We run a network of unmanned boats that watch the open sea and pass their findings to each other and to shore. We need a new one: a solar-electric uncrewed surface vessel that stays out for weeks with nobody near it.

1. Volume: 30 boats a year.
2. Size: at most 4 m long, 1.1 m wide over all fittings, and 1.4 m deep in the water. Mass: 150 kg ready for sea, without payload.
3. Speed: 2 knots cruising and 4 knots in short sprints, from 500 W of propulsion at peak. At least 1 knot, day after day, from sunlight alone, with radio and cameras on for a quarter of the time.
4. Four days without sun on that duty, motor off.
5. Supply: 25.6 V on board, charged on the quay at 8 A.
6. Payload: a 10 kg instrument case, up to 450 x 240 x 200 mm, strapped down in the dry and exchanged on the quay.
7. It carries our two flat aerials, 180 x 240 mm, facing forward with their centres at least 850 mm above the deck. It also carries four network cameras (two looking ahead, one to port, one astern), a thermal camera looking ahead, and a pressure wave gauge whose port stays under water.
8. It recovers from any capsize unaided, at least five times a voyage.
9. One hole in the hull must not sink it.
10. Our crane has a two-leg sling with 12 mm shackle pins. Towing and lashing points on both sides hold 2 kN each.
11. The motor can be stopped by hand from alongside, and by radio.
12. Outside housings are IP67. Everything lives in seawater, sun and storms.

We buy from a wide circle of firms in casting, moulding, laminating, joinery, machining, sheet metal, welding, extrusion, printing and electronics, and do final assembly ourselves.

---

Three needs pull against each other: very little power, recovery from any capsize, and 150 kg. I take capsize first, because it sets the shape. Heights below are from the underside of the keel, stations from the stem.

**Coming back upright**

A catamaran within 1.1 m of beam gives a steady deck, but it is just as steady upside down. Two hulls sharing the same displacement at the same length also have about 1.4 times the wetted surface, which a solar boat can't spare. So it is one slender hull with ballast.

The draught limit lets me hang the ballast low. A 25 kg bulb with its centre near 55 mm lies 1.12 m below the boat's centre of mass, which I estimate at 1,180. That is 28 kg m. In the bilge, 80 mm below that centre, the same effect would need 350 kg. Lead would make a smaller bulb, but steel can be turned from bar without a foundry mould.

The fin is a 160 x 26 mm extruded foil in 6061-T6, 969 mm long. With the boat on its side, bulb and fin put 24.8 x 9.81 x 0.973 + 6.8 x 9.81 x 0.46 = 267 N m on it at the mouth of its root. Over about 9,080 mm³ that is 29 MPa. Fatigue matters more: a roll every three seconds is ten million a year. A weld at the root would put softened metal and a notch where bending is greatest. Instead the root plate is milled with a 50 mm deep socket. The fin stands in 0.5 mm of filled epoxy, and two M10 screws draw it home. Four M10 bolts carry the plate, each with about 290 / (2 x 0.08) = 1.8 kN, into an 18 mm plywood pad and two floors.

I estimate that the keel rights the boat from 148 degrees of heel. Beyond that, the flat deck could hold it inverted with up to 100 N m. A fixed masthead float would cure this but catch wind all voyage. I use a 35 L bag, furled behind the port aerial and filled from a 1.1 L, 300 bar cylinder. It lifts 352 N. It sits off centre, so it starts a roll even when the boat is fully inverted; ten degrees on, its arm is about 0.40 m, so it turns the boat with 141 N m. The cylinder holds about 300 L of free air, enough for seven fills.

**A shell that needs a skeleton**

A 3 mm glass laminate weighs about 4.5 kg/m² and its material is stiffer than plastic, but every hull means hand lay-up and a long stay in the mould. I choose ASA, vacuum-formed from 8 mm sheet to a wall of about 5 mm, or 5.4 kg/m². One mould then gives thirty like shells a year. The forefoot is undercut, so the mould needs a loose nose. Forming scatter is taken up by 1.5 mm adhesive gaps round the plywood.

ASA is limp, so routed plywood carries the loads: bulkheads at 480, 1,310, 1,975 and 2,720, stringers, shelves, and a rib behind each towing eye. The mid bulkhead has no drain, so a hole at one end leaves the other dry. The after half alone encloses roughly 0.8 x 1.5 x 0.3 m = 0.36 m³, twice what the loaded boat displaces.

The deck is 4 mm ASA on plywood frames, in two lengths that meet between two hatch lids with a filled 6 mm gap. No screw pattern crosses that gap. The lids are 9 mm plywood on EPDM gaskets, squeezed from 5 to 3.5 mm by spacers at the screws.

**Living on 36 watts**

Three lids and the bow carry 12 + 60 + 50 + 135 = 257 W of solar modules, which I expect to average 36 W over a day. Electronics that are always on take 14 W. Radio and cameras average 8 W, leaving 14 W for the motor. Two 25.6 V, 60 Ah batteries hold 3,072 Wh and sit low over the keel.

An inboard motor would need a shaft seal that guards the whole hull. I put a gearless motor in a pod on a strut cut from the same foil section, so a failed seal floods the pod and its strut but not the hull, and the sea cools it. The foil's third hole carries the motor leads. At 2 knots I allow 25 N of drag. At half efficiency that is 51 W, or 0.8 N m at 600 rpm, against 1.8 N m rated. The sprint uses the full 3.2 N m at 1,500 rpm, 503 W, with nothing in reserve. That torque puts about 14 MPa into the 12 mm shaft at its drive pin's hole. The after bearing, located both ways, takes the thrust, for which I allow 150 N. Housing and tail are turned, and painted over an epoxy barrier. The propeller, about 250 mm across its swept tips, is printed nylon, since 30 a year justify no mould.

**Rudder in the race**

The rudder has 0.044 m² and works in the propeller's wash. At 3.25 m/s, the propeller's pitch speed, it can feel about 290 N. With the pressure some 18 mm behind the stock, that is 5 N m; the servo is rated at 10. Equal 70 mm tillers and a link keep the ratio at one to one. The 16 mm stainless stock bends with 290 x 0.145 = 42 N m, or 105 MPa, just under its lower bush, and sees about 135 MPa at the upper pin through the blade. The servo works to 35 degrees each way, and fixed stops stand at 38.

**What stands on deck**

A 70 x 2 mm tube carries two folded 4 mm plates with aerials and cameras. A crest at 2 m/s on 0.147 m² of aerials and radio box pushes with 2,050 x 0.147 x 1.2 = 360 N. The tube could bear that alone, at 360 x 891 / 7,060 = 45 MPa against a yield of 240, but its foot would work on a thin deck and shake the cameras. Four 3 mm stays hold it. Each is set to 300 N, and I allow 450 N more for the crest. Housings are printed in PA12 with flat ASA covers; the compass box has a deep printed one.

Power cables run to port and data to starboard, through membrane grommets in the bulkheads. Mast cables run down outside the tube, so its wall has no large holes. Two pumps discharge to starboard through 13 mm hoses. Batteries, servo, cameras, pumps, air cylinder and most electronics are bought; the distribution and encoder boards are our own.

**Order of work**

Pads, floors, bulkheads, ribs, pumps, stringers and shelves go into the open hull, and the gunwales round its edge. Keel and pod are built on the bench and bolted on, then steering follows. Each deck is bonded to its frame on the bench, hole on hole, and then to the hull. Cases and batteries go in through the hatches and come out the same way. The mast is stepped last. Keel and pod unbolt for service.

**Check against the brief**

- Volume: met; each formed or extruded shape needs only one mould or die.
- Length: met, about 3.5 m with the wave gauge. Width: met, about 0.95 m over the side eyes. Draught: about 1.2 m by estimate, to be confirmed afloat.
- Mass: missed. I estimate 174 kg against 150; formed sheet and plywood are the main reason. Shedding 24 kg would probably take a cored laminate for hull, deck and lids, laid up by hand for every boat, so I ask the buyer whether 174 kg will do.
- Speeds, and 1 knot on sunlight: to be tested. On 14 W from the sun, the drag I allow gives 2 x (14/51)^(1/3) = 1.3 knots, and lower drag perhaps 1.5.
- Four days without sun: met on paper. 80 per cent of 3,072 Wh at 22 W lasts 4.7 days.
- 25.6 V and 8 A charging: met; the socket's fuse is 10 A.
- Payload: to be tested. The shelf has strap slots and the fore hatch, open for 660 mm by at least 400, is large enough, but thin cables cross under it and must be eased aside.
- Aerials: height met, centres 976 mm above the deck; the satellite antenna stands ahead of the starboard one's lower part, so that one's range is to be tested. Cameras: met, with two looking ahead, one to port, one astern and the thermal one ahead. Gauge: missed. Its port lies about 70 mm under the level waterline, but ten degrees of pitch lift it by 1.6 x sin 10° = 0.28 m. Its stem must reach deeper, by a length still to be worked out for pitch and roll together, and be tested in waves.
- Capsize: seven fills against five; righting to be tested.
- Flooding: to be tested, with each bay opened to the sea in turn.
- Lifting: to be tested. Each strap could carry boat and payload, 1.8 kN, at 20 MPa beside its 14 mm eye, but the bonds of the floor that holds it need a test lift. Towing eyes are M16, rated 6.9 kN in line with their shanks. Across the shank, as a tow pulls, such eyes bear about half, 3.4 kN against 2, where M12 would bear only 1.7. Their ribs are 30 mm thick, as wide as the washers under the nuts; sideways pull and the ribs are to be tested. The model that follows doesn't yet have the new chainplates, tangs, forks, gauge stem or second righting trigger, nor level trim; all of them hold up its release, and so does the buyer's answer on the mass.
- Stops: met, by a button at the stern, 0.3 m in from the port side, and a relay worked by radio.
- IP67: to be tested on the printed housings.
- Storms: missed. A crest of 2 m/s already takes the stays' tangs just past their yield, and storms bring faster ones.
- Seawater and sun: not shown yet; paint, bonds and printed nylon need ageing tests, and the anodes' life has to be worked out.

The weak spots are known. Beyond 148 degrees, righting needs the autopilot and the air valve's 12 V supply alive. A second trigger with its own cell must back them up; it isn't in the model yet. The fin's storm stress range, about 37 MPa by estimate, is close to what bare aluminium bears in seawater, so its coating and anode matter, and its fatigue life must be worked out before release. The chainplates' feet bend at about 155 of their 205 MPa under 750 N of stay pull, before any twist, so a crest much faster than 2 m/s may bend them for good. The tangs at the masthead bend harder still, at 750 x sin 41° x 14.2 / 35.7 = 196 MPa beside their screws; the direct pull adds 11, and the sum of 207 is already past 205. Storms bring faster crests, so chainplates and tangs must be thicker, with wider forks at both ends of the stays; the sizes have to be worked out for a storm crest, together with the deck frame that holds the chainplates. The boat also floats an estimated 2.6 degrees down by the stern; weight must move forward, and the keel's place be worked out again for level trim.

design.py (build123d, millimetres) builds the pieces and their assembly, and ends with product, the parts list, where each made piece names the folder of its shop programs. Its other words: bodies: what moves as one, the first standing still; joins: how the copies of a body hold; joints: a tree, each at 0 in the pose drawn; loops: pins that close a linkage; cables: drawn only; order: each copy with the way it comes from, and how far; show: about six seconds of the product at work; yearly: how many are made in a year; spec: the ratings, loads, sizes and flows of such a product; drives: what moves each axis; tools: tool points with their payload; balances: it walks, flies, swims or balances. Part 1 of 5:

FILE: design.py
"""Solar-electric uncrewed surface vessel. x to port, y aft from the stem, z up from the underside of the ballast bulb."""
import functools
import math

from build123d import *


LENGTH, HULL_T = 3500, 5  # the formed wall is thicker in the bottom than in the topsides; it is drawn even
BOND = 0.08  # between bonded faces that are pressed together
FILLET_GAP = 1.5  # from bulkheads, floors, frames and shelf to the hull's sides: filled with adhesive, it takes up the scatter of the formed shell
DECK_Z, DECK_T = 1550, 4
SHEER_Z = DECK_Z - DECK_T - BOND
FLOOR_Z, RUN_Y, RUN = 1095, 2130, 10  # inside of the flat bottom, where the run begins, and its rise
# Lines of the inside: stations, then half breadths, at the sheer, flare, side, bilge, bottom and edge of the flat
LINES = [((80, 112, 78, 16, -8, 65), (12, 3, 3, 3, 3, 3)),
         ((80, 112, 78, 16, -8, 65), (52, 16, 13, 13, 13, 6)),
         ((140, 154, 128, 76, 58, 112), (136, 52, 28, 25, 23, 10)),
         ((275, 280, 265, 245, 240, 250), (220, 132, 80, 64, 58, 22)),
         (500, (320, 240, 170, 145, 130, 48)),
         (790, (388, 330, 275, 240, 215, 95)),
         (1100, (405, 380, 350, 325, 295, 135)),
         (1500, (413, 400, 385, 372, 348, 165)),
         (1830, (413, 402, 390, 380, 358, 175)),
         (RUN_Y, (413, 402, 390, 380, 360, 180)),
         (2430, (413, 403, 392, 384, 365, 190)),
         (2750, (413, 403, 392, 384, 368, 210)),
         (3050, (413, 401, 390, 382, 368, 235)),
         ((3300, 3298, 3294, 3290, 3290, 3270), (412, 400, 388, 379, 366, 258)),
         ((3425, 3422, 3414, 3404, 3402, 3340), (412, 404, 394, 384, 368, 268)),
         ((3478, 3474, 3466, 3456, 3452, 3385), (411, 404, 394, 384, 368, 270)),
         ((3478, 3474, 3466, 3456, 3452, 3385), (360, 355, 350, 342, 330, 236))]
HEIGHTS = (1, 0.78, 0.45, 0.1, 0, 0)  # of those six lines, as shares of the depth
BATTENS = (*(k / 16 for k in range(16)), 0.965, 0.985, 1)
LAST = len(LINES) - 1
EYE_YS, EYE_Z = (700, 925, 2600, 2835), 1458  # eyes for towing and lashing
RIB_T, RIB_DEPTH, RIB_SEAT, RIB_TOE, RIB_FOOT = 30, 40, 36, 16, 104  # a rib behind each eye: depth and length of the nut's seat, width and height of its foot
RIB_TENON, RIB_TENON_IN = 20, 32  # into the deck frame, from the hull
OUTLET_YS, OUTLET_Z = (1890, 2105), 1485  # bilge outlets, to starboard
HULL_VENT_YS, HULL_VENT_Z = (400, 1060, 1600, 2300), 1495  # one for each closed bay, to starboard; the stern bay breathes through the stern boxes
SENSOR_X, SENSOR_Z, SENSOR_PITCH = 315, 1430, 30
SENSOR_STEM = (12, 180)  # it keeps the wave gauge's port under water

# ---- Deck, in two lengths that fit the router
NOSE_Y, SEAM_Y = 50, 1975
BOW_ARCS = ((170, 45), (700, 18), (1500, 21), (6000, 6))  # radius and angle of the rim, from the nose aft
HALF_BEAM = sum(r * (math.sin(math.radians(sum(a for _, a in BOW_ARCS[:k + 1]))) - math.sin(math.radians(sum(a for _, a in BOW_ARCS[:k])))) for k, (r, _) in enumerate(BOW_ARCS))
RIM_H, RIM_R, RIM_DRAFT, QUARTER_R = 26, 10, 5, 45
GUNWALE_H, GUNWALE_IN, GUNWALE_R = 15, 6.5, 6  # laps the hull's edge and fills the rim, to within a fillet of adhesive
# Hatch lids and the bow module: half breadth and station of each corner
FORE_HATCH = ((230, 500), (330, 920), (330, 1222))
MID_HATCH = ((330, 1398), (330, 1965))
AFT_HATCH = ((330, 1985), (330, 3330))
BOW_FIELD = ((150, 255), (230, 465))
HATCHES = (FORE_HATCH, MID_HATCH, AFT_HATCH)
LID_T, LID_R, LID_PITCH, SCREW_IN, OPENING_IN, MODULE_IN, MODULE_T = 9, 36, 190, 14, 30, 26, 3
GASKET_T, GASKET_GAP, LID_SPACER_D = 5, 3.5, 10  # closed-cell EPDM, squeezed by 30 % down to a spacer at each screw
LID_WASHER = (14, 2)
HANDLE, HANDLE_IN = (128, 18, 9), 13  # a strap handle that lies flat, on each side of the aft lid: pitch, width and height of its end caps
LID_Z = DECK_Z + GASKET_GAP
JUNCTION_D, JUNCTION_H = 36, 26  # lead outlet under each module
JUNCTIONS = ((0, 400), (200, 1100), (200, 1850), (200, 2090))  # bow, fore, mid and aft module
BOW_LIGHT = (90, 205)
BLOCK_X, BLOCK_Y, BLOCK_PITCH = 365, 945, 140  # junction blocks at the deck edges
BLOCK_WAY_Y = BLOCK_Y + 35  # their leads' way through the deck
PLUG_X, PLUG_YS, PLUG_H = 362, (1100, 1145), 95
DECK_GLAND_Y, DECK_GLAND_THREAD = 1255, 20  # a gland abaft the plugs on each side
INLINE_Y, CLIP_YS, RIM_SLACK = 1830, (1560, 2100, 2430, 2760, 3090, 3420), 12  # on the port rim; the cable bows between its clips

THIN_PLY, PLY, MID_PLY, THICK_PLY, CUTTER_R = 6, 9, 12, 18, 3.5
FRAME_Z, GUNWALE_JOINT_Y = DECK_Z - DECK_T - PLY, 1700
# Each deck is bonded to its own frame on the bench, hole on hole. The fore pair, and all that stands under it, is set out from the stem, the after pair from the transom
JOINT_GAP = 6  # at the deck's seam and between the gunwales: it takes up the hull's scatter and is filled. No lid or fitting bridges it
BUTT_W, BUTT_NOTCH_D, BUTT_Z = 48, 28, FRAME_Z - THIN_PLY  # butt strap under the seam, notched round the tee nuts
MAST_Y = 1310
BOW_WALL_Y, AFT_WALL_Y = 480, 2720  # the bays ahead of the mid bulkhead, or those abaft it, float the boat alone
WALL_T = {BOW_WALL_Y: THIN_PLY, MAST_Y: PLY, SEAM_Y: THIN_PLY, AFT_WALL_Y: THIN_PLY}
BEAM_W = 16  # deck and frame cross the aft hatch on the aft bulkhead, under a bar of the gasket
DRAIN_D, DRAIN_UP, LIMBER_D = 20, 16, 32  # non-return valves at the bulkheads' feet, and limber holes in the stringers
TRANSIT_D, TRANSIT_PITCH, TRANSIT_HOLE = 44, 13.5, 10.5
POWER_RING, POWER_HOLE = (31, 10), 7.5  # the transits abaft the power case: circle and number of the lanes round the motor cable's, and their bore
BOW_TRANSIT, HIGH_TRANSIT, LOW_TRANSIT = (0, 1500), (300, 1430), (155, 1350)  # x and z
TEE_D = 7.5  # barrel of an M6 tee nut
HAND_HOLE, HAND_HOLE_D = (140, 1450), 100  # into the forepeak
STRINGER_X, TENON = 110, 60
PAYLOAD_Z, PAYLOAD_YS, BEARER_X = 1190, (640, 1200), 55
STRAP_SLOTS, STRAP_WAY = (260, 380), (60, 12)  # for the payload's straps, and their ways through the stringers
PAYLOAD_WINDOWS = (((70, 150), (0,), (-180, 0, 180)), ((110, 250), (-140, 140), (0,)), ((100, 100), (-215, 215), (205,)))  # size, xs and ys from the shelf's middle
SHELF_Z, SHELF_Y, SHELF = 1250, 2360, (600, 450)
STEER_Z, STEER_Y, STEER = 1370, 3170, (270, 340)

# ---- Keel: the bulb hangs a metre under the bottom, for a draught of 1.2 m
KEEL_Y, KEEL_BOLTS, KEEL_BACKING, KEEL_WINDOW, KEEL_PAD = 1620, (60, 200), (100, 240, 8), (80, 152), (260, 460)
KEEL_PLATE_W, KEEL_PLATE_T, ROOT_PLATE_R = 100, 12, 24
KEEL_PLATE_YS = (-117, 103, 153)  # fore edge, shoulders, and point of the tail that seats the anode
FLOOR_YS, FLOOR_TOP = (1425, 1815), 1165
CHORD, FOIL_T, PORTS, WAY_AT, WAY_D = 160, 26, (26, 64), 104, 12.5  # extruded foil: screw ports and cable way, from the leading edge
PORT_THREAD, PORT_DEPTH, PORT_COUNTERBORE = 10, 32, 18
BULB_D, BULB_BODY, BULB_FLAT, BULB_SEAT = 112, 160, 53, 22
BULB_NOSE, BULB_TAIL = (100, 28), (180, 8)  # length, and radius of the tip
FIN_FOOT_Z = BULB_D / 2 + BULB_FLAT
KEEL_ROOT_Z = FLOOR_Z - HULL_T - KEEL_PLATE_T
KEEL_ANODE, ANODE, ANODE_SEAT = 122, (40, 20), 8
FIN_SOCKET_H, FIN_SOCKET_TAPER, FIN_SOCKET_FILLET = 50, 10, 6  # the fin's head stands in a socket under that plate
FIN_SOCKET_W, FIN_SOCKET_TIPS, FIN_SOCKET_ENDS = 58, (-162, 144), (24, 20)  # its outside at the plate: width, where the flanks' arcs would meet, radii of nose and tail
FIN_SOCKET_BED, FIN_SOCKET_FLOOR_R, FIN_SOCKET_LEAD = 0.5, 0.5, 1  # the bed of epoxy round the fin takes up the extrusion's scatter
FIN_SOCKET_RELIEF, FIN_SOCKET_BLEND = 13, 3  # the cutter's room at the fin's two edges, filled with the bed, and its blend into the flanks

# ---- Lifting: a two-leg sling on two straps, each rated for the whole weight and bolted to the aft floor's ring over the centre of mass
RING_X, RING_R = 330, 75  # inner edge of the ring
LIFT_X, LIFT_W, LIFT_T, LIFT_HOLE, LIFT_EYE_Z, LIFT_BOLT_ZS = 358, 36, 4, 14, DECK_Z + 22, (1505, 1465, 1425)
LIFT_Y = FLOOR_YS[1] - (THICK_PLY + LIFT_T) / 2
LIFT_SLOT, LIFT_COVER = (44, 12), (52, 22, 1.5)  # in deck and frame, and the bedded plate that closes it

# ---- Propeller pod. Its pieces lie along z, aft from the housing's open end
POD_Y, POD_Z, POD_D, POD_L, POD_NOSE, POD_FLAT = 2960, 1060, 84, 240, 54, 39
SPIGOT_D, SPIGOT_L, SEAL_GROOVE, TAIL_SCREW_AT = 72, 24, (67.2, -20.5, 4), -7
MOUTH_D, MOUTH_L = 74, 11  # wider than the O-ring, which so passes the screw holes untouched
FERRULE_D, FERRULE_BORE, FERRULE_IN, FERRULE_GROOVE = 15, 10.5, (6, 12), (12.6, 2.1)  # seals the cable way: depth in housing and strut; root and width of its grooves
STATOR_D, ROTOR_D, STACK_L, STACK_AT, CHAMBER_D = 70, 38, 30, -64, 64
SHAFT_D, SEAT_D, COLLAR_D = 12, 16, 20
JOURNAL_D, LAND_D = SHAFT_D + 0.01, SHAFT_D - 0.06  # tight in the bearings; the after one slides free over the seals' land, which is ground and hard-chromed
BEARING_D, BEARING_W, FORE_BEARING_AT, AFT_BEARING_AT = 28, 8, -96, -16  # 6001
TAIL_L, HUB_D, LIP_D, LIP_W, LIP_SEAT = 55, 46, 22, 7, 18  # lip seals 12 x 22 x 7; the room between them is packed with grease
RECESS_D, RETAINER_T, RETAINER_PCD = 50, 2, 38
NOSE_SEAT = 7 - POD_L  # housing and tail each carry a zinc anode, on a seat that is left bare: a disc on the faced nose, and a ring on the tail's neck
TAIL_NECK_D, RING_ANODE, RING_ANODE_PCD = 32, (60, 33, 14), 46  # outside, bore, length
RING_SEAT = TAIL_L - RING_ANODE[2]
HUB_AT, HUB_L, PIN_AT, PIN_D, SHAFT_END = 58, 54, 63, 4, 130
PROP_PITCH, PROP_BLADES = 130, 3
BLADE_ROWS = ((12, 34, 10, 0), (35, 42, 8, 0), (60, 48, 6, 5), (85, 44, 4.6, 14), (103, 34, 3.6, 23), (114, 21, 2.8, 30), (119, 9, 2.2, 34))  # radius, chord, thickness, sweep
STRUT_AT, POD_SCREW_SEAT, BONDED_SEAL_T = -184, -28, 1.5
POD_PLATE, POD_BOLTS, POD_ANODE = (104, 260, 10), (68, 100), 110
POD_PAD, POD_BACKING, GLAND_D = (196, 230), (104, 136, 10), 16
STRUT_Y, STRUT_Z = POD_Y + STRUT_AT, POD_Z + POD_FLAT
POD_ROOT_Y = STRUT_Y + CHORD / 2
KEY = (5, 14, 3)  # DIN 6885 A 5 x 5 x 14, 3 deep in the shaft

# ---- Steering
RUDDER_Y, SERVO_Y, HELM, HARD_OVER = 3250, 3100, 35, 38
BLADE_Z, BLADE_SPAN, BLADE_ROOT, BLADE_TIP = 1273, 300, (165, 28), (130, 20)
THICKEST = 0.3  # of a foil's chord; the stock lies there
STOCK_D, STOCK_IN, STOCK_PINS, STOCK_TOP = 16, 170, (-40, -130), 1432
TUBE_D, TUBE_Z, TUBE_TOP, TUBE_FLANGE, TUBE_PCD, TUBE_BORE = 36, 1277, 1400, (78, 6), 62, 19
TUBE_HOLE, RUDDER_PAD = TUBE_D + 0.3, (90, 90)  # the tube is bonded through the hull and a pad
BUSH_D, BUSH_L, BUSH_FLANGE, STOCK_SEAL_W, THRUST_T = 24, 20, (34, 3), 5, 1.5
TILLER_R, TILLER_W, TILLER_T, TILLER_HUB = 70, 20, 15, 36
TILLER_Z = TUBE_TOP + BUSH_FLANGE[1] + THRUST_T
STOCK_GROOVE = (15.2, TILLER_Z + TILLER_T - BLADE_Z, 1.1)  # DIN 471 16: root, start, width. The rudder hangs on the tiller by this circlip
STEER_TOP = STEER_Z + MID_PLY
STOP_R, STOP_D, STOP_H = 60, 30, 61
STOP_TURN = HARD_OVER + math.degrees(math.asin((TILLER_W + STOP_D) / 2 / STOP_R))
SERVO, SERVO_OFFSET, SERVO_HOLES = (50, 100, 80), -15, (30, 132)
BRIDGE_T, ENCODER, ENCODER_HOLES = 2, (48, 34), (24, 24)

# ---- Batteries and electronics
BATTERY, BATTERY_X, POLE = (172, 330, 215), 160, (55, 135)
TRAY_T, TRAY_L, TRAY_H, TRAY_HOLES, TRAY_PLAY, CHOCK = 2, 412, 30, 120, 4, (166, 22)
BATTERY_PAD = (150, 14, 3)  # foam on the flanges and chocks, squeezed by a third: it takes up the scatter of the case
STUD_PITCH = BATTERY[1] + CHOCK[1] + TRAY_PLAY
CLAMP_W, CLAMP_H, CLAMP_L = 40, 18, 378
BATTERY_Z = FLOOR_TOP + TRAY_T
CASE, CASE_LID_H, CASE_WALL, CASE_POSTS = (280, 380, 125), 25, 4, (252, 352)
CASE_LUGS, CASE_LUG_T, CHASSIS_HOLES, INSERT_DEPTH = (196, 406), 6, (196, 326), 7  # lugs outside the seal, blind inserts inside it
CASE_Z, CHASSIS, CHASSIS_LIFT = SHELF_Z + PLY, (226, 350, 4), 10
CHASSIS_Z = CASE_Z + CHASSIS_LIFT + CHASSIS[2]
# Units on the chassis plates: width, length, height, and their places
UNITS = {"charger": (62, 116, 31), "fuse": (26, 50, 22), "isolator": (44, 44, 46), "contactor": (44, 44, 38), "shunt": (22, 70, 18), "inverter": (60, 96, 28),
         "block": (34, 76, 26), "autopilot": (45, 95, 30), "computer": (104, 124, 36), "switch": (60, 100, 25), "modem": (70, 96, 28)}
POWER_UNITS = (("charger", -80, -78), ("charger", -80, 78), ("fuse", 78, -112), ("isolator", 38, -118), ("contactor", 78, -32), ("shunt", 0, -100), ("inverter", 80, 82),
               ("block", -30, -100))
CONTROL_UNITS = (("autopilot", 70, 80), ("computer", -50, 76), ("switch", -65, -80), ("modem", 55, -80))
EAR, EAR_T = 7, 3
BOARD, BOARD_Y, BOARD_T, STANDOFF_H = (84, 200), 68, 1.6, 12
BOARD_HOLES = [(x, y) for x in (-37, 37) for y in (-95, 0, 95)]
PLUGS = {"supply": (-31, -81), "head": (-31, -58), "pump": (-31, -36), "aft pump": (-31, -14), "light": (-31, 14), "video": (-31, 58),
         "coil": (31, -80), "stop": (31, -58), "servo": (31, -28), "signals": (31, 62)}  # on the distribution board
ENCODER_SHIFT, ENCODER_PLUG = -7, (-24, 0)
PUMP_SPOTS = ((0, 1888), (-154, 2100))  # in the battery bay, for the bays ahead of it too, and in the electronics bay, for the stern bay too
HOSE_BORE, HOSE_D, HOSE_BEND, TAIL_D, TAIL_GRIP = 13, 18, 70, 13.6, 18
STRAINER_H, PROBE, PROBE_PIN = 16, (24, 30, 12), 8
PROBE_UP = max(STRAINER_H, DRAIN_UP) + 20  # the pins' tips over the bottom: they fall dry well before a pump draws air or a drain valve shuts

# ---- Air for the righting float, athwartships on the mast bulkhead's fore face
AIR_D, AIR_L, AIR_Z, REGULATOR, AIR_HOSE_D = 112, 215, 1280, (32, 55), 5
AIR_PAD, AIR_GAP = (130, 14, 3), 2.4  # rubber, squeezed by a fifth when the saddles' feet are down
SADDLE_X, SADDLE_W, SADDLE_T, SADDLE_PITCH = 50, 20, 1.5, 140
VALVE, VALVE_COIL, PUSH_IN = (24, 24, 30), (22, 45), (10, 12)  # body, coil from the body's axis, and the hose's push-in fittings

# ---- Mast and stays
MAST_D, MAST_WALL, MAST_TOP = 70, 2, 2336
FOOT_D, FOOT_T, FOOT_NECK, FOOT_FLARE, FOOT_H, FOOT_PCD, FOOT_FLOOR, FOOT_BOLT_Z = 150, 8, 82, 62, 85, 124, 10, 73
FOOT_BORE, FOOT_SPOT = 24, 16  # hole under the mast, and spot faces of the bolts
MAST_Z = DECK_Z + FOOT_FLOOR
CAP_D, CAP_T, CAP_SPIGOT, CAP_BORE, CAP_HOLES = 110, 10, 50, 42, (65, 65)  # cap in the masthead
STAY_LEAN, STAY_TURNS = 41, (-56, -124, 52, 128)  # from upright; from +x round the mast
LUG_T, LUG_BEND, PIN_HOLE = 4, 4, 5.2
TANG_W, TANG_Z, TANG_DROP, TANG_EAR = 20, 2298, 12, 24
CHAIN_W, CHAIN_PIN_Z, CHAIN_BOLT_Y, CHAIN_PITCH, CHAIN_FOOT = 42, 24, 21, 22, 32
MAST_CABLE, MAST_CABLE_D, TIE_ZS = (MAST_D / 2 + 4.6, 5), 8, (1800, 1970, 2140)  # two cables down each side

# ---- Head
PLATE_T, SPACER_D, SPACER_H = 4, 16, 27
CAMERA_DECK_Z = MAST_TOP + CAP_T
HEAD_Z = CAMERA_DECK_Z + PLATE_T + SPACER_H
HOOD_W, HOOD_YS, HOOD_DROP, NECK_W, NECK_END, ARM_W, ARM_END = 230, (-170, -65), 82, 110, 150, 56, 295  # y from the mast
ARM_HANGER = (200, 0)  # a fifth spacer hangs the arm from the head plate
CAMERAS = ((-53, -135, 0), (53, -135, 0), (248, 0, 90), (0, 120, 180))  # x, y and turn of those that hang under the head
CAMERA, CAMERA_STUB, CAMERA_PITCH = (52, 50, 56), 14, 24
HOOD_HOLE, HOOD_HOLE_DROP = 22, 58  # in each cheek
POST_Y, POST_D, POST_H, POST_HEAD, THERMAL = -148, 30, 96, (48, 26), (76, 60, 66)
HEAD_W, HEAD_FRONT, HEAD_BACK, HEAD_LIP, HEAD_WEB = 610, -70, 102, 22, 30
PANEL_TAB, BOX_TAB = 190, 110  # widths behind the panels and the box
PANEL, PANEL_R, PANEL_X, PANEL_Z, PANEL_MOUNT, PANEL_MOUNT_Z = (220, 280, 38), 26, 195, 2526, (90, 100), -45
HEAD_BOX, HEAD_BOX_R, HEAD_BOX_Z, BOX_MOUNT, BOX_MOUNT_Z = (130, 186, 58), 10, 2522, (80, 50), -42
HEAD_TRANSIT = (28, 52)  # cable entries in the back of the head box
ANTENNA_PITCH, PANEL_GLAND_Z = 104, 50  # aerial inside each panel and its gland
GNSS, WHIP_L = (-200, -45), 950
WHIP_STUD, WHIP_ROOF, WHIP_BOSS_D = 15, 6, 42  # the box's roof is doubled under the aerial's base
WHIP_RING, WHIP_GROOVE = (22, 3), (4, 2.25)  # O-ring under the base, squeezed by a quarter: width and depth of its groove
SHELL_WALL, COVER_T, COVER_PITCH, BOSS_D, BOSS_IN, PILOT = 3, 3, 115, 12, 7.5, 2.4  # walls and screw bosses of the housings
SEAL_T, SEAL_GAP, BOSS_COLLAR = 3, 2, 6  # foam, squeezed by 33 % down to a collar on each boss
MOUNT_BOSS, MOUNT_PILOT, MOUNT_DEPTH, UNIT_FLOOR = (12, 16), 3.5, 13, 4  # for the 4.2 screws
RADIO, RADIO_Y, RADIO_BACK, RADIO_HOLES = (100, 76, 28), -44, 26, ((0, 24), (20, -24), (-20, -24))  # low in the head box
RADIO_PLUG, RADIO_PLUG_PITCH, RADIO_PLUG_ZS = (10, 20), 13.5, (8, 21)  # in two rows on its upper edge, under the cable entries
FLOAT, FLOAT_PLATE, FLOAT_INBOARD = (130, 86, 96), (130, 118, 3), -18  # furled righting float, behind the port panel and on its screws

# ---- Stern boxes
STERN_BOX, STERN_R, STERN_X, STERN_Y, STERN_PITCH, STERN_PAD = (172, 104, 82), 10, 140, 3420, 110, (70, 84, 10)
COMPASS_BASE_H, COMPASS_ROUND = 22, 9  # the starboard box is a low base under a deep cover with round edges
WELL_D, WEEP_D = 7.5, 3  # that cover's screws lie in wells, which drain outward
STOP_HOLE = 22.3  # panel hole for a 22 mm push button, IEC 60947-5-1
STERN_WAY_X, STERN_WAY_D, VENT_X, COMPASS_X, COMPASS_HOLES = 30, 16, 30, -12, ((0, 24), (0, -24))
PANEL_SPOT = (-50, 62)  # in the after face, for the key switch to port and the charging socket to starboard
AERIAL, AERIAL_X = (50, 76, 16), 46  # under the starboard cover

UP, DOWN, AFT, AHEAD, PORT, STARBOARD = (0, 0, 1), (0, 0, -1), (0, 1, 0), (0, -1, 0), (1, 0, 0), (-1, 0, 0)
BASE, TOP = (Align.CENTER, Align.CENTER, Align.MIN), (Align.CENTER, Align.CENTER, Align.MAX)
CUT = Mode.SUBTRACT
PITCH = {3: 0.5, 4: 0.7, 5: 0.8, 6: 1, 8: 1.25, 10: 1.5, 12: 1.75, 16: 2}
CLEAR = {3: 3.4, 4: 4.5, 5: 5.5, 6: 6.6, 8: 9, 10: 11, 12: 13, 16: 17.5}
SUNK_HEAD = 2.24  # ISO 10642 head, in diameters


# ================================================================ Places and patterns
def sin(a):
    return math.sin(math.radians(a))


def cos(a):
    return math.cos(math.radians(a))


def tan(a):
    return math.tan(math.radians(a))


def at(point, z=UP, x=None):
    """A place whose z axis points along z."""
    return Location(Plane(origin=point, z_dir=z, x_dir=x))


def lift(z):
    return Location((0, 0, z))


def grid(size, x=0, y=0):
    """The corners of a rectangle about x, y."""
    return [(x + i * size[0] / 2, y + j * size[1] / 2) for i, j in ((-1, -1), (1, -1), (1, 1), (-1, 1))]


def ring(pcd, count, first=0, x=0, y=0):
    return [(x + pcd / 2 * cos(first + 360 * k / count), y + pcd / 2 * sin(first + 360 * k / count)) for k in range(count)]


def both(points):
    """Each point to port and to starboard."""
    return [(side * p[0], *p[1:]) for side in (1, -1) for p in points]


def on(points, z, way=UP):
    return [at((x, y, z), way, PORT) for x, y in points]


def radial(turn, r, z):
    """A place on a cylinder about z, looking outward."""
    return at((r * cos(turn), r * sin(turn), z), (cos(turn), sin(turn), 0), UP)


def tapped(d, depth):
    """A blind tapped hole at the current locations, drilled three pitches deeper."""
    Hole(d / 2, depth)
    Hole(round(d - PITCH[d] + 0.001, 1) / 2, depth + 3 * PITCH[d])


def outline(points, radius=0):
    """A closed polygon as a sketch, with round corners."""
    with BuildSketch() as sketch:
        with BuildLine():
            Polyline(*points, close=True)
        make_face()
        if radius:
            fillet(sketch.vertices(), radius)
    return sketch.sketch


def turned(points):
    """A half section (radius, z) as a sketch to revolve about z."""
    return Plane.XZ * outline(points)


def corners(shape, points):
    """The vertices of a sketch at these points."""
    return [v for v in shape.vertices() if any(math.dist((v.X, v.Y), p) < 0.01 for p in points)]


# ================================================================ The hull's surface
def floor_z(y):
    return FLOOR_Z + max(y - RUN_Y, 0) * tan(RUN)


@functools.cache
def net():
    """The lines as a control net, continued past stem and transom so that the sides run smoothly into them."""
    columns = []
    for stations, breadths in LINES:
        stations = stations if isinstance(stations, tuple) else (stations,) * len(HEIGHTS)
        columns.append([(x, y, floor_z(y) + h * (SHEER_Z - floor_z(y))) for x, y, h in zip(breadths, stations, HEIGHTS)])
    past = lambda column, end: [(2 * e[0] - x, y, z) for (x, y, z), e in zip(column, end)]
    return [past(columns[2], columns[0]), past(columns[1], columns[0]), *columns, past(columns[-2], columns[-1]), past(columns[-3], columns[-1])]


def inside(u, v):
    """A point of the port side: u from stem (0) to transom (LAST), v from sheer (0) to bottom (1)."""
    j = math.floor(u)
    t = u - j
    along = ((1 - t) ** 3 / 6, (3 * t ** 3 - 6 * t * t + 4) / 6, (-3 * t ** 3 + 3 * t * t + 3 * t + 1) / 6, t ** 3 / 6)
    down = [math.comb(5, k) * v ** k * (1 - v) ** (5 - k) for k in range(6)]
    terms = [(a * b, p) for a, column in zip(along, net()[j + 1:j + 5]) for b, p in zip(down, column)]
    return Vector(*(sum(w * p[i] for w, p in terms) for i in range(3)))


def slopes(u, v, step=0.001):
    """The way down the side, and the outward normal."""
    down = inside(u, v + step) - inside(u, v - step)
    return down, down.cross(inside(u + step, v) - inside(u - step, v)).normalized()


def skin(u, v, offset):
    """That point moved outward; at the sheer it stays level."""
    down, normal = slopes(u, v)
    point = inside(u, v) + normal * offset
    return point - down * (normal.Z * offset / down.Z) if v == 0 else point


def solve(function, low, high):
    """Where a rising function passes zero."""
    for _ in range(22):
        middle = (low + high) / 2
        low, high = (middle, high) if function(middle) < 0 else (low, middle)
    return middle


def level(u, z):
    return solve(lambda v: z - inside(u, v).Z, 0, 1)


def station(y, v):
    return solve(lambda u: inside(u, v).Y - y, 0, LAST)


def fair_line(point):
    """A line along the port side from stem to transom, through point(u)."""
    steps = [k / 3 for k in range(3 * LAST + 1)]
    ways = [Vector((point(u + 0.01) - point(u - 0.01)).X / 0.02, 0, 0) for u in (0, LAST)]
    return Edge.make_spline([point(u) for u in steps], ways, parameters=steps, scale=False)


def batten(v, offset):
    return fair_line(lambda u: skin(u, v, offset))


def all_round(line):
    """Such a line with its mirror image, closed across stem and transom."""
    return Wire([line, line.mirror(Plane.YZ), *(Edge.make_line(p, (-p.X, p.Y, p.Z)) for p in (line @ 0, line @ 1))])


def at_height(u, z, offset):
    """The point of the topsides, moved outward by offset, that lies at the height z."""
    point = skin(u, solve(lambda v: z - skin(u, v, offset).Z, -0.1, 0.5), offset)
    return Vector(point.X, point.Y, z)


@functools.cache
def planking(offset, first=0):
    """Both sides, stem, bottom and transom as faces, and the edge round their top."""
    side = Shell.make_loft([Wire([batten(first + (1 - first) * v, offset)]) for v in BATTENS]).faces()[0]
    *lower, sheer = side.edges().sort_by(lambda e: (e @ 0.5).Z)
    across = [Face.make_surface_from_curves(e, e.mirror(Plane.YZ)) for e in lower]
    return [side, side.mirror(Plane.YZ), *across], all_round(sheer)


@functools.cache
def on_side(y, z, side):
    """A place on the outside of the topsides, looking outward."""
    u = solve(lambda u: inside(u, level(u, z)).Y - y, 0, LAST)
    point, normal = skin(u, level(u, z), HULL_T), slopes(u, level(u, z))[1]
    normal = Vector(side * normal.X, normal.Y, normal.Z)
    return at((side * point.X, point.Y, point.Z), normal, normal.cross(Vector(UP)))


def on_transom(x, z):
    v = level(LAST, z)
    return at((x, *tuple(skin(LAST, v, HULL_T))[1:]), slopes(LAST, v)[1], STARBOARD)


def on_run(y):
    """A place on the outside of the run, on the centreline, looking into the boat."""
    return at((0, y, floor_z(y) - HULL_T / cos(RUN)), (0, -sin(RUN), cos(RUN)), PORT)


def on_bottom(x, y):
    """A place on the inside of the flat bottom, looking up."""
    u = station(y, 1)
    return at((x, y, inside(u, 1).Z), Vector(PORT).cross(inside(u + 0.01, 1) - inside(u - 0.01, 1)), PORT)


def frame_shape(y, thickness, top):
    """What stands on the bottom at y and reaches across the hull, up to the height top, as a sketch in x and z."""
    def point(v):
        ends = [skin(station(y + s * thickness / 2, v), v, -BOND) for s in (-1, 1)]
        return min(p.X for p in ends) - FILLET_GAP, max(p.Z for p in ends)

    first = solve(lambda v: top - point(v)[1], 0.001, 1)
    side = [(point(first)[0], top), *(point(first + (1 - first) * k / 40) for k in range(1, 41))]
    with BuildSketch() as sketch:
        with BuildLine():
            Spline(*side)
            Spline(*[(-x, z) for x, z in side])
            for x, z in (side[0], side[-1]):
                Line((x, z), (-x, z))
        make_face()
    return sketch.sketch


def plan_shape(z, first, last):
    """What fits in the hull at the height z between the places first and last along it, as a sketch."""
    count = max(round(6 * (last - first)), 6)
    side = [tuple(skin(u, level(u, z), -FILLET_GAP))[:2] for u in (first + (last - first) * k / count for k in range(count + 1))]
    with BuildSketch() as sketch:
        with BuildLine():
            Spline(*side)
            Spline(*[(-x, y) for x, y in side])
            for x, y in (side[0], side[-1]):
                Line((x, y), (-x, y))
        make_face()
    return sketch.sketch


def along(y, z):
    return solve(lambda u: inside(u, level(u, z)).Y - y, 0, LAST)


# ================================================================ Where things sit
EYES = [on_side(y, EYE_Z, side) for side in (1, -1) for y in EYE_YS]
RIBS = [at((eye.position.X, eye.position.Y, 0), way.cross(Vector(UP)), way) for eye in EYES for way in [Vector(*tuple(eye.z_axis.direction)[:2]).normalized()]]  # x outward, y up
OUTLETS = [on_side(y, OUTLET_Z, -1) for y in OUTLET_YS]
HULL_VENTS = [on_side(y, HULL_VENT_Z, -1) for y in HULL_VENT_YS]
SENSOR = on_transom(SENSOR_X, SENSOR_Z)
SENSOR_BOLTS = [SENSOR * Location((s * SENSOR_PITCH / 2, 0, 0)) for s in (1, -1)]
POD = at((0, POD_Y, POD_Z), AFT, UP)
POD_ROOT = on_run(POD_ROOT_Y)
POD_WAY = (WAY_AT - CHORD / 2 - POD_PLATE[2] * sin(RUN)) / cos(RUN)
FOOT_BOLTS = ring(FOOT_PCD, 6, 30, 0, MAST_Y)
TANG_PIN = (MAST_D / 2 + LUG_T / 2 + (LUG_BEND + LUG_T / 2) * (1 - cos(STAY_LEAN)) + TANG_EAR * sin(STAY_LEAN),
            TANG_Z - TANG_DROP - (LUG_BEND + LUG_T / 2) * sin(STAY_LEAN) - TANG_EAR * cos(STAY_LEAN))
STAY_L = (TANG_PIN[1] - DECK_Z - CHAIN_PIN_Z) / cos(STAY_LEAN)
STAY_R = TANG_PIN[0] + STAY_L * sin(STAY_LEAN)
ROUND_MAST = [Location((0, MAST_Y, 0), (0, 0, turn)) for turn in STAY_TURNS]
CHAINPLATES = [place * Location((STAY_R, 0, DECK_Z), (0, 0, 0 if sin(2 * turn) > 0 else 180)) for place, turn in zip(ROUND_MAST, STAY_TURNS)]
CHAIN_BOLTS = [tuple((place * Location((s * CHAIN_PITCH / 2, CHAIN_BOLT_Y, 0))).position)[:2] for place in CHAINPLATES for s in (1, -1)]
BLOCK_BOLTS = both([(BLOCK_X, BLOCK_Y + s * BLOCK_PITCH / 2) for s in (1, -1)])
DECK_PLUGS = both([(PLUG_X, y) for y in PLUG_YS])
DECK_GLANDS = both([(PLUG_X, DECK_GLAND_Y)])
STERN_BOLTS = both([(STERN_X + s * STERN_PITCH / 2, STERN_Y) for s in (1, -1)])
STERN_WAYS = [(side * STERN_X + STERN_WAY_X, STERN_Y) for side in (1, -1)]


def inset(hatch, by):
    """The corners of a hatch, moved inward."""
    points = [Vector(x, y) for x, y in (*hatch, *((-x, y) for x, y in hatch[::-1]))]
    out = []
    for before, point, after in zip(points[-1:] + points, points, points[1:] + points[:1]):
        a, b = (Vector(UP).cross(d).normalized() for d in (point - before, after - point))
        out.append(tuple(point + (a + b) * (by / (1 + a.dot(b))))[:2])
    return out


def field(hatch, by):
    return outline(inset(hatch, by), max(LID_R - by, 8))


def lid_screws(hatch):
    """Screws evenly along each side of a lid, and in its round corners."""
    line, turns = inset(hatch, SCREW_IN), inset(hatch, SCREW_IN + 5)
    out = []
    for a, b, turn in zip(line, line[1:] + line[:1], turns):
        count = math.ceil(math.dist(a, b) / LID_PITCH)
        out += [turn, *((a[0] + (b[0] - a[0]) * k / count, a[1] + (b[1] - a[1]) * k / count) for k in range(1, count))]
    return out


LID_SCREWS = [p for hatch in HATCHES for p in lid_screws(hatch)]
HANDLES = both([(AFT_HATCH[0][0] - HANDLE_IN, (AFT_HATCH[0][1] + AFT_HATCH[1][1]) / 2)])
HANDLE_SCREWS = [(x, y + s * HANDLE[0] / 2) for x, y in HANDLES for s in (1, -1)]
AFT_OPENINGS = ((AFT_HATCH[0], (AFT_HATCH[0][0], AFT_WALL_Y + OPENING_IN - BEAM_W / 2)), ((AFT_HATCH[0][0], AFT_WALL_Y - OPENING_IN + BEAM_W / 2), AFT_HATCH[1]))
OPENINGS = (FORE_HATCH, MID_HATCH, *AFT_OPENINGS)
LIFTS = both([(LIFT_X, LIFT_Y)])
SADDLE_SPOTS = grid((2 * SADDLE_X, SADDLE_PITCH), 0, AIR_Z)  # x and z
DECK_TEES = LID_SCREWS + CHAIN_BOLTS + BLOCK_BOLTS + STERN_BOLTS
DECK_HOLES = [(CLEAR[8], FOOT_BOLTS), (20.5, DECK_PLUGS), (12, both([(BLOCK_X, BLOCK_WAY_Y)])), (STERN_WAY_D, STERN_WAYS), (16.5, [BOW_LIGHT, *DECK_GLANDS]), (JUNCTION_D + 4, JUNCTIONS[:1])]


def hull_holes():
    """Place on the outside, looking outward, and diameter of each hole in the hull."""
    under = Location((0, 0, 0), (180, 0, 0))
    return [*((place, CLEAR[16]) for place in EYES), *((place, 20.5) for place in OUTLETS), *((place, 12.3) for place in HULL_VENTS), *((place, CLEAR[6]) for place in SENSOR_BOLTS),
            *((place, CLEAR[10]) for place in on(grid(KEEL_BOLTS, 0, KEEL_Y), FLOOR_Z - HULL_T, DOWN)),
            *((POD_ROOT * Location(p) * under, CLEAR[8]) for p in grid(POD_BOLTS)), (POD_ROOT * Location((0, POD_WAY)) * under, GLAND_D),
            (at(on_run(RUDDER_Y).position, DOWN), TUBE_HOLE)]


# ================================================================ Hull and deck
def make_hull():
    (inner, inner_edge), (outer, outer_edge) = planking(0), planking(HULL_T)
    with BuildPart() as hull:
        add(Solid(Shell([*inner, *outer, Face(outer_edge, [inner_edge])])).fix())
        add([place * Solid.make_cylinder(d / 2, 30, Plane.XY.offset(-15)) for place, d in hull_holes()], mode=CUT)
    return hull.part


def deck_plan(grow, start=None, end=LENGTH):
    """The foot of the rim, grown outward, as a sketch; start cuts off the bow."""
    with BuildSketch() as plan:
        if start:
            with Locations((0, (start + end) / 2)):
                RectangleRounded(2 * (HALF_BEAM + grow), end - start + 2 * grow, QUARTER_R + grow)
        else:
            with BuildLine():
                (nose_r, nose_turn), *flanks = BOW_ARCS
                arc = CenterArc((0, NOSE_Y + nose_r), nose_r + grow, -90 - nose_turn, 2 * nose_turn)
                for radius, turn in flanks:
                    arc = JernArc(arc @ 1, arc % 1, radius + grow, turn)
                    mirror(arc, Plane.YZ)
                x, y = (arc @ 1).X, (arc @ 1).Y
                FilletPolyline((x, y), (x, end + grow), (-x, end + grow), (-x, y), radius=QUARTER_R + grow)
            make_face()
    return plan.sketch


def deck_block(inward, below=0, start=None, end=LENGTH, edge=RIM_R):
    """The deck as a solid with drafted, rounded rim."""
    grow = below * tan(RIM_DRAFT) - inward / cos(RIM_DRAFT)
    with BuildPart() as block:
        extrude(lift(DECK_Z - RIM_H - below) * deck_plan(grow, start, end), RIM_H + below - inward, dir=UP)
        draft(block.faces().sort_by(Axis.Z)[1:-1], Plane.XY.offset(DECK_Z - RIM_H - below), RIM_DRAFT)
        fillet(block.edges().group_by(Axis.Z)[-1], edge - inward)
    return block.part


@functools.cache
def whole_deck():
    with BuildPart() as deck:
        add(deck_block(0))
        add(deck_block(DECK_T, below=2), mode=CUT)
        for opening in OPENINGS:
            extrude(lift(SHEER_Z) * field(opening, OPENING_IN), DECK_T + 1, both=True, mode=CUT)
        with BuildSketch(Plane.XY.offset(SHEER_Z)):
            with Locations(*LIFTS):
                SlotOverall(*LIFT_SLOT)
        extrude(amount=DECK_T + 1, both=True, mode=CUT)
        for d, points in [(CLEAR[6], DECK_TEES), *DECK_HOLES]:
            with Locations(*on(points, DECK_Z)):
                Hole(d / 2, DECK_T + 1)
    return deck.part


def one_length(whole, way, joint=SEAM_Y):
    """What lies ahead of the joint, or abaft it."""
    with BuildPart() as part:
        add(whole)
        split(bisect_by=Plane(Vector(0, joint) + Vector(way) * (JOINT_GAP / 2), z_dir=way))
    return part.part


def make_foredeck():
    return one_length(whole_deck(), AHEAD)


def make_afterdeck():
    return one_length(whole_deck(), AFT)


GUNWALE_Z = SHEER_Z - GUNWALE_H


@functools.cache
def whole_gunwale():
    """Bevelled inside to the flare of the topsides, and rounded outside to lie in the rim."""
    sides = [lift(-GUNWALE_Z) * Face(all_round(fair_line(lambda u: at_height(u, z, HULL_T + BOND)))) for z in (GUNWALE_Z - 1, SHEER_Z + 1)]
    with BuildPart() as gunwale:
        extrude(deck_plan(-GUNWALE_IN), GUNWALE_H, dir=UP)
        fillet(gunwale.edges().group_by(Axis.Z)[-1], GUNWALE_R)
        loft(sides, ruled=True, mode=CUT)
    return gunwale.part


def make_fore_gunwale():
    return one_length(whole_gunwale(), AHEAD, GUNWALE_JOINT_Y)


def make_aft_gunwale():
    return one_length(whole_gunwale(), AFT, GUNWALE_JOINT_Y)


def lid(hatch, junction):
    with BuildPart() as part:
        extrude(field(hatch, 0), LID_T, dir=UP)
        with Locations(*lid_screws(hatch)):
            Hole(CLEAR[6] / 2)
        with Locations(junction):
            Hole(JUNCTION_D / 2 + 2)
    return part.part


def lid_gasket(hatch, openings):
    with BuildPart() as part:
        extrude(field(hatch, 2), GASKET_T, dir=UP)
        for opening in openings:
            extrude(field(opening, OPENING_IN - 2), GASKET_T, dir=UP, mode=CUT)
        with Locations(*lid_screws(hatch)):
            Hole(LID_SPACER_D / 2 - 0.2)  # the foam keeps its spacers when the lid is off
    return part.part


def module(hatch, by, junction):
    """A semi-flexible solar laminate with its lead outlet on the back."""
    with BuildPart() as part:
        extrude(field(hatch, by), MODULE_T, dir=UP)
        with Locations(junction):
            Cylinder(JUNCTION_D / 2, JUNCTION_H, align=TOP)
    return part.part


def make_fore_lid():
    return lid(FORE_HATCH, JUNCTIONS[1])


def make_mid_lid():
    return lid(MID_HATCH, JUNCTIONS[2])


def make_aft_lid():
    with BuildPart() as part:
        add(lid(AFT_HATCH, JUNCTIONS[3]))
        with Locations(*on(HANDLE_SCREWS, 0, DOWN)):
            CounterSinkHole(CLEAR[4] / 2, SUNK_HEAD * 4 / 2, counter_sink_angle=90)
    return part.part


HANDLE_FEET, HANDLE_THREAD = [(0, s * HANDLE[0] / 2) for s in (1, -1)], 8


def make_lid_handle():
    """Its sprung strap slides out of the end caps and arches up for the hand; it is drawn in one with them"""
    pitch, width, height = HANDLE
    with BuildPart() as handle:
        with Locations(*HANDLE_FEET):
            Cylinder(width / 2, height, align=BASE)
        fillet(handle.edges().group_by(Axis.Z)[-1], 3)
        with Locations(lift(height - 2)):
            Box(width - 4, pitch, 3, align=TOP)
        with Locations(*on(HANDLE_FEET, 0, DOWN)):
            Hole(4 / 2, HANDLE_THREAD)
    return handle.part


def make_fore_gasket():
    return lid_gasket(FORE_HATCH, [FORE_HATCH])


def make_mid_gasket():
    return lid_gasket(MID_HATCH, [MID_HATCH])


def make_aft_gasket():
    return lid_gasket(AFT_HATCH, AFT_OPENINGS)


def make_bow_module():
    return module(BOW_FIELD, 0, JUNCTIONS[0])


def make_fore_module():
    return module(FORE_HATCH, MODULE_IN, JUNCTIONS[1])


def make_mid_module():
    return module(MID_HATCH, MODULE_IN, JUNCTIONS[2])


def make_aft_module():
    return module(AFT_HATCH, MODULE_IN, JUNCTIONS[3])


# ================================================================ Mast and stays
MAST_SEAT_D = MAST_D + 0.3
FOOT_FLARE_R = ((FOOT_D - FOOT_NECK) ** 2 / 4 + (FOOT_FLARE - FOOT_T) ** 2) / (FOOT_D - FOOT_NECK)
CAP_SPIGOT_D = MAST_D - 2 * MAST_WALL - 0.3


def make_mast_foot():
    with BuildPart() as foot:
        with BuildSketch(Plane.XZ):
            with BuildLine():
                Polyline((FOOT_NECK / 2, FOOT_FLARE), (FOOT_NECK / 2, FOOT_H - 1), (FOOT_NECK / 2 - 1, FOOT_H), (MAST_SEAT_D / 2 + 1, FOOT_H), (MAST_SEAT_D / 2, FOOT_H - 1),
                         (MAST_SEAT_D / 2, FOOT_FLOOR), (FOOT_BORE / 2, FOOT_FLOOR), (FOOT_BORE / 2, 0), (FOOT_D / 2, 0), (FOOT_D / 2, FOOT_T))
                RadiusArc((FOOT_D / 2, FOOT_T), (FOOT_NECK / 2, FOOT_FLARE), FOOT_FLARE_R)
            make_face()
        revolve(axis=Axis.Z)
        with Locations(*on(ring(FOOT_PCD, 6, 30), FOOT_T)):
            Hole(CLEAR[8] / 2)
            Cylinder(FOOT_SPOT / 2, FOOT_H, align=BASE, mode=CUT)
        with Locations(radial(90, 0, FOOT_BOLT_Z)):
            Hole(CLEAR[6] / 2)
    return foot.part


def make_mast():
    with BuildPart() as mast:
        with BuildSketch():
            Circle(MAST_D / 2)
            Circle(MAST_D / 2 - MAST_WALL, mode=CUT)
        extrude(amount=MAST_TOP - MAST_Z)
        with Locations(*mast_holes()):
            Hole(CLEAR[6] / 2, 2 * MAST_WALL)
    return mast.part


def mast_holes():
    return [*(radial(turn, MAST_D / 2, FOOT_BOLT_Z - FOOT_FLOOR) for turn in (90, 270)), *(radial(turn, MAST_D / 2, TANG_Z - MAST_Z) for turn in STAY_TURNS)]


def make_mast_cap():
    r = CAP_SPIGOT_D / 2
    with BuildPart() as cap:
        revolve(turned([(0, CAP_T), (CAP_D / 2 - 1, CAP_T), (CAP_D / 2, CAP_T - 1), (CAP_D / 2, 0), (r, 0), (r, 1 - CAP_SPIGOT), (r - 1, -CAP_SPIGOT),
                        (CAP_BORE / 2, -CAP_SPIGOT), (CAP_BORE / 2, 0), (0, 0)]), Axis.Z)
        with Locations(*grid(CAP_HOLES)):
            Hole(6 / 2)
        with Locations(*[radial(turn, r, TANG_Z - MAST_TOP) for turn in STAY_TURNS]):
            Hole(6 / 2, r - CAP_BORE / 2 + 2)
    return cap.part


def bend_section(start, heading, legs, thickness, radius):
    """The side view of a bent strip as a sketch: legs are flat lengths with the bend angles between them, along its middle."""
    with BuildSketch() as sketch:
        with BuildLine():
            point = Vector(*start)
            for k, leg in enumerate(legs):
                way = Vector(cos(heading), sin(heading))
                if k % 2:
                    point, heading = JernArc(point, way, radius + thickness / 2, leg) @ 1, heading + leg
                else:
                    point = Line(point, point + way * leg) @ 1
        trace(line_width=thickness)
    return sketch.sketch

def make_tang():
    """Lies on the mast at x = 0, with its screw at the origin."""
    ear = at((TANG_PIN[0] - MAST_D / 2, 0, TANG_PIN[1] - TANG_Z), (cos(STAY_LEAN), 0, sin(STAY_LEAN)))
    with BuildPart() as tang:
        extrude(Plane.XZ * bend_section((LUG_T / 2, 0), -90, (TANG_DROP, STAY_LEAN, TANG_EAR), LUG_T, LUG_BEND), TANG_W / 2, both=True)
        for place, d in ((at((LUG_T / 2, 0, 0), PORT), CLEAR[6]), (ear, PIN_HOLE)):
            with Locations(place):
                Cylinder(TANG_W / 2, LUG_T)
                Hole(d / 2, LUG_T)
    return tang.part


CHAIN_SHOULDER = 14


def chainplate_lug():
    """The upright of a chainplate above its shoulder, in x and z."""
    with BuildSketch() as lug:
        with BuildLine():
            Polyline((CHAIN_W / 2, CHAIN_SHOULDER), (CHAIN_W / 2, CHAIN_SHOULDER - 1), (-CHAIN_W / 2, CHAIN_SHOULDER - 1), (-CHAIN_W / 2, CHAIN_SHOULDER))
            for side in (1, -1):
                Line((side * CHAIN_W / 2, CHAIN_SHOULDER), (side * 9 * sin(53), CHAIN_PIN_Z + 9 * cos(53)))
            RadiusArc((-9 * sin(53), CHAIN_PIN_Z + 9 * cos(53)), (9 * sin(53), CHAIN_PIN_Z + 9 * cos(53)), 9)
        make_face()
        with Locations((0, CHAIN_PIN_Z)):
            Circle(PIN_HOLE / 2, mode=CUT)
    return lug.sketch


def make_chainplate():
    corner = LUG_BEND + LUG_T
    with BuildPart() as plate:
        extrude(Plane.YZ * bend_section((CHAIN_FOOT, LUG_T / 2), 180, (CHAIN_FOOT + LUG_T / 2 - corner, -90, CHAIN_SHOULDER - corner), LUG_T, LUG_BEND), CHAIN_W / 2, both=True)
        extrude(Plane.XZ * chainplate_lug(), LUG_T / 2, both=True)
        with Locations(*[(s * CHAIN_PITCH / 2, CHAIN_BOLT_Y) for s in (1, -1)]):
            Hole(CLEAR[6] / 2)
    return plate.part


FORK_T, FORK_GAP = 12, LUG_T + 0.5


def make_stay():
    """Wire with a turnbuckle below and a swaged fork above; the lower pin lies along y, the upper along x."""
    with BuildPart() as stay:
        revolve(turned([(0, 18), (3, 18), (3, 40), (6, 44), (6, 116), (3, 120), (3, 165), (1.5, 170), (1.5, STAY_L - 60), (3, STAY_L - 55), (3, STAY_L - 18), (0, STAY_L - 18)]), Axis.Z)
        for place in (at((0, 0, 0), AFT, UP), at((0, 0, STAY_L), PORT, DOWN)):
            with BuildSketch(Plane(place)):
                with Locations((8, 0)):
                    RectangleRounded(28, 11, 4)
            extrude(amount=FORK_T / 2, both=True)
            with Locations(place):
                Box(30, 12, FORK_GAP, mode=CUT)
                Hole(PIN_HOLE / 2, FORK_T)
    return stay.part


def make_cable_tie():
    """Drawn taut round the mast and its four cables."""
    (x, y), r = MAST_CABLE, MAST_CABLE_D / 2 + 0.2
    turn = math.degrees(math.atan2(y, x) + math.acos((MAST_D / 2 - r) / math.hypot(x, y)))
    with BuildSketch() as bundle:
        with BuildLine() as quarter:
            side = Line((x + r, 0), (x + r, y))
            over = JernArc(side @ 1, (0, 1), r, turn)
            span = Line(over @ 1, (MAST_D / 2 * cos(turn), MAST_D / 2 * sin(turn)))
            JernArc(span @ 1, span % 1, MAST_D / 2, 90 - turn)
            mirror(quarter.line, Plane.YZ)
            mirror(quarter.line, Plane.XZ)
        make_face()
    with BuildPart() as tie:
        with BuildSketch():
            offset(bundle.sketch, 1.3)
            add(bundle.sketch, mode=CUT)
        extrude(amount=4.8 / 2, both=True)
        with Locations((0, MAST_D / 2 + 3.2)):
            Box(8, 6, 7)
    return tie.part


# ================================================================ Head. Its pieces have their origin on the mast's axis
def camera_screws():
    return [(x + s * CAMERA_PITCH / 2 * cos(turn), y + s * CAMERA_PITCH / 2 * sin(turn)) for x, y, turn in CAMERAS for s in (1, -1)]


def camera_deck_plan(half):
    """The flat of the camera deck; its hood reaches half to each side."""
    front, back = HOOD_YS
    neck, arm = NECK_W / 2, ARM_W / 2
    points = [(-half, front), (half, front), (half, back), (neck, back), (neck, -arm), (ARM_END, -arm), (ARM_END, arm), (neck, arm), (neck, NECK_END), (-neck, NECK_END), (-neck, back), (-half, back)]
    with BuildSketch() as plan:
        add(outline(points))
        fillet(corners(plan, points[3:11]), 10)
        for d, places in ((CLEAR[6], [*grid(CAP_HOLES), ARM_HANGER, (0, POST_Y)]), (CLEAR[4], camera_screws())):
            with Locations(*places):
                Circle(d / 2, mode=CUT)
    return plan.sketch


def make_camera_deck():
    half = HOOD_W / 2 - 2 * PLATE_T
    with BuildPart() as deck:
        extrude(camera_deck_plan(half), PLATE_T, dir=UP)
        cheek = extrude(Plane.XZ.offset(-HOOD_YS[0]) * bend_section((half - 1, PLATE_T / 2), 0, (1, -90, HOOD_DROP - 2 * PLATE_T), PLATE_T, PLATE_T), HOOD_YS[1] - HOOD_YS[0], dir=AFT)
        mirror(cheek, Plane.YZ)
        with Locations(at((0, sum(HOOD_YS) / 2, PLATE_T - HOOD_HOLE_DROP), PORT)):
            Hole(HOOD_HOLE / 2)
    return deck.part


def head_mounts():
    """x and height above the head plate of the screws that hold the panels and the box."""
    return [*both(grid(PANEL_MOUNT, PANEL_X, PANEL_Z + PANEL_MOUNT_Z - HEAD_Z)), *grid(BOX_MOUNT, 0, HEAD_BOX_Z + BOX_MOUNT_Z - HEAD_Z)]


def head_back():
    """The three tabs that stand on the head plate's web, in x and z."""
    with BuildSketch() as back:
        with Locations((0, HEAD_WEB)):
            Rectangle(HEAD_W, 10, align=(Align.CENTER, Align.MAX))
        for x, width, mount, z in (*both([(PANEL_X, PANEL_TAB, PANEL_MOUNT, PANEL_Z + PANEL_MOUNT_Z)]), (0, BOX_TAB, BOX_MOUNT, HEAD_BOX_Z + BOX_MOUNT_Z)):
            with Locations((x, HEAD_WEB)):
                Rectangle(width, z + mount[1] / 2 + 15 - HEAD_Z - HEAD_WEB, align=(Align.CENTER, Align.MIN))
        fillet([v for v in back.vertices() if abs(v.X) < HEAD_W / 2 - 1], 8)
        with Locations(*head_mounts()):
            Circle(CLEAR[4] / 2, mode=CUT)
    return back.sketch


def make_head_plate():
    legs = (HEAD_LIP - 2 * PLATE_T, -90, HEAD_BACK - HEAD_FRONT - 3 * PLATE_T, 90, HEAD_WEB - 2 * PLATE_T)
    with BuildPart() as plate:
        extrude(Plane.YZ * bend_section((HEAD_FRONT + PLATE_T / 2, PLATE_T - HEAD_LIP), 90, legs, PLATE_T, PLATE_T), HEAD_W / 2, both=True)
        extrude(Plane.XZ.offset(-HEAD_BACK) * head_back(), PLATE_T, dir=AFT)
        with Locations(*grid(CAP_HOLES), ARM_HANGER, GNSS):
            Hole(CLEAR[6] / 2)
    return plate.part


def sleeve(d, bore, length, edge=0.5):
    with BuildPart() as part:
        Cylinder(d / 2, length, align=BASE)
        if edge:
            chamfer(part.edges().filter_by(GeomType.CIRCLE), edge)
        Hole(bore / 2)
    return part.part


def make_head_spacer():
    return sleeve(SPACER_D, CLEAR[6], SPACER_H)


POST_NECK = POST_H - POST_HEAD[1]
POST_SHANK = [(POST_D / 2 - 0.5, 0), (POST_D / 2, 0.5), (POST_D / 2, POST_NECK)]
POST_TOP = [(POST_HEAD[0] / 2 - 0.5, POST_H), (POST_HEAD[0] / 2, POST_H - 0.5)]


def make_camera_post():
    with BuildPart() as post:
        revolve(turned([(0, 0), *POST_SHANK, (POST_HEAD[0] / 2, POST_NECK), *POST_TOP[::-1], (0, POST_H)]), Axis.Z)
        Hole(CLEAR[6] / 2)
    return post.part


def cover_screws(size, radius):
    """In the corners of a shell, and evenly between them."""
    span = [s - 2 * (radius - (radius - BOSS_IN) * cos(45)) for s in size[:2]]
    xs, ys = ([s * (k / count - 0.5) for count in [math.ceil(s / COVER_PITCH)] for k in range(1, count)] for s in span)
    return grid(span) + both([(size[0] / 2 - BOSS_IN, y) for y in ys]) + [(x, side * (size[1] / 2 - BOSS_IN)) for side in (1, -1) for x in xs]


def shell_rim(size, radius, screws):
    """The wall of a shell with its screw bosses, as a sketch."""
    with BuildSketch() as room:
        RectangleRounded(size[0] - 2 * SHELL_WALL, size[1] - 2 * SHELL_WALL, radius - SHELL_WALL)
        with Locations(*screws):
            Circle(BOSS_D / 2, mode=CUT)
    with BuildSketch() as rim:
        RectangleRounded(*size[:2], radius)
        add(room.sketch, mode=CUT)
    return rim.sketch


def shell(size, radius, screws, mounts=(), posts=(), post_h=MOUNT_BOSS[1]):
    """An open housing on its back, with bosses for its cover and for the screws that come from behind, and posts for what it holds."""
    with BuildPart() as part:
        with BuildSketch():
            RectangleRounded(*size[:2], radius)
        extrude(amount=SHELL_WALL)
        extrude(shell_rim(size, radius, screws), size[2])
        with Locations(*on(screws, size[2] + SEAL_GAP)):
            Cylinder(BOSS_COLLAR / 2, SEAL_GAP, align=TOP)
            Hole(PILOT / 2, 12)
        for places, height in ((on(mounts, 0, DOWN), MOUNT_BOSS[1]), (on(posts, post_h), post_h)):
            if places:
                with Locations(*places):
                    Cylinder(MOUNT_BOSS[0] / 2, height, align=TOP)
                    Hole(MOUNT_PILOT / 2, MOUNT_DEPTH)
    return part.part


def cover(size, radius, screws, holes=()):
    with BuildPart() as part:
        with BuildSketch():
            RectangleRounded(*size[:2], radius)
            for d, places in ((3.2, screws), *holes):
                with Locations(*places):
                    Circle(d / 2, mode=CUT)
        extrude(amount=COVER_T)
    return part.part


def cover_seal(size, radius, screws):
    with BuildPart() as part:
        with BuildSketch():
            add(shell_rim(size, radius, screws))
            with Locations(*screws):
                Circle(BOSS_COLLAR / 2, mode=CUT)
        extrude(amount=SEAL_T)
    return part.part


PANEL_SCREWS, HEAD_BOX_SCREWS, STERN_SCREWS = cover_screws(PANEL, PANEL_R), cover_screws(HEAD_BOX, HEAD_BOX_R), cover_screws(STERN_BOX, STERN_R)
ANTENNA_SCREWS = [(0, s * ANTENNA_PITCH / 2) for s in (1, -1)]
RADIO_POSTS = [(x, y + RADIO_Y) for x, y in RADIO_HOLES]
PANEL_SEAT = at((PANEL_SPOT[0], STERN_BOX[1] / 2, PANEL_SPOT[1]), AFT)
WHIP_SEAT = at((0, HEAD_BOX[1] / 2, HEAD_BOX[2] / 2), AFT)
HEAD_VENT_SEAT = at((0, -HEAD_BOX[1] / 2, 14), AHEAD)  # in the head box's underside, behind the radio
VENT_SEAT = at((VENT_X, STERN_BOX[1] / 2, STERN_BOX[2] - 25), AFT)  # on the after face


def make_panel_shell():
    with BuildPart() as part:
        add(shell(PANEL, PANEL_R, PANEL_SCREWS, grid(PANEL_MOUNT, 0, PANEL_MOUNT_Z)))
        with Locations((0, PANEL_GLAND_Z)):
            Hole(12.3 / 2)
    return part.part


def make_panel_cover():
    return cover(PANEL, PANEL_R, PANEL_SCREWS, [(CLEAR[3], ANTENNA_SCREWS)])


def make_panel_seal():
    return cover_seal(PANEL, PANEL_R, PANEL_SCREWS)
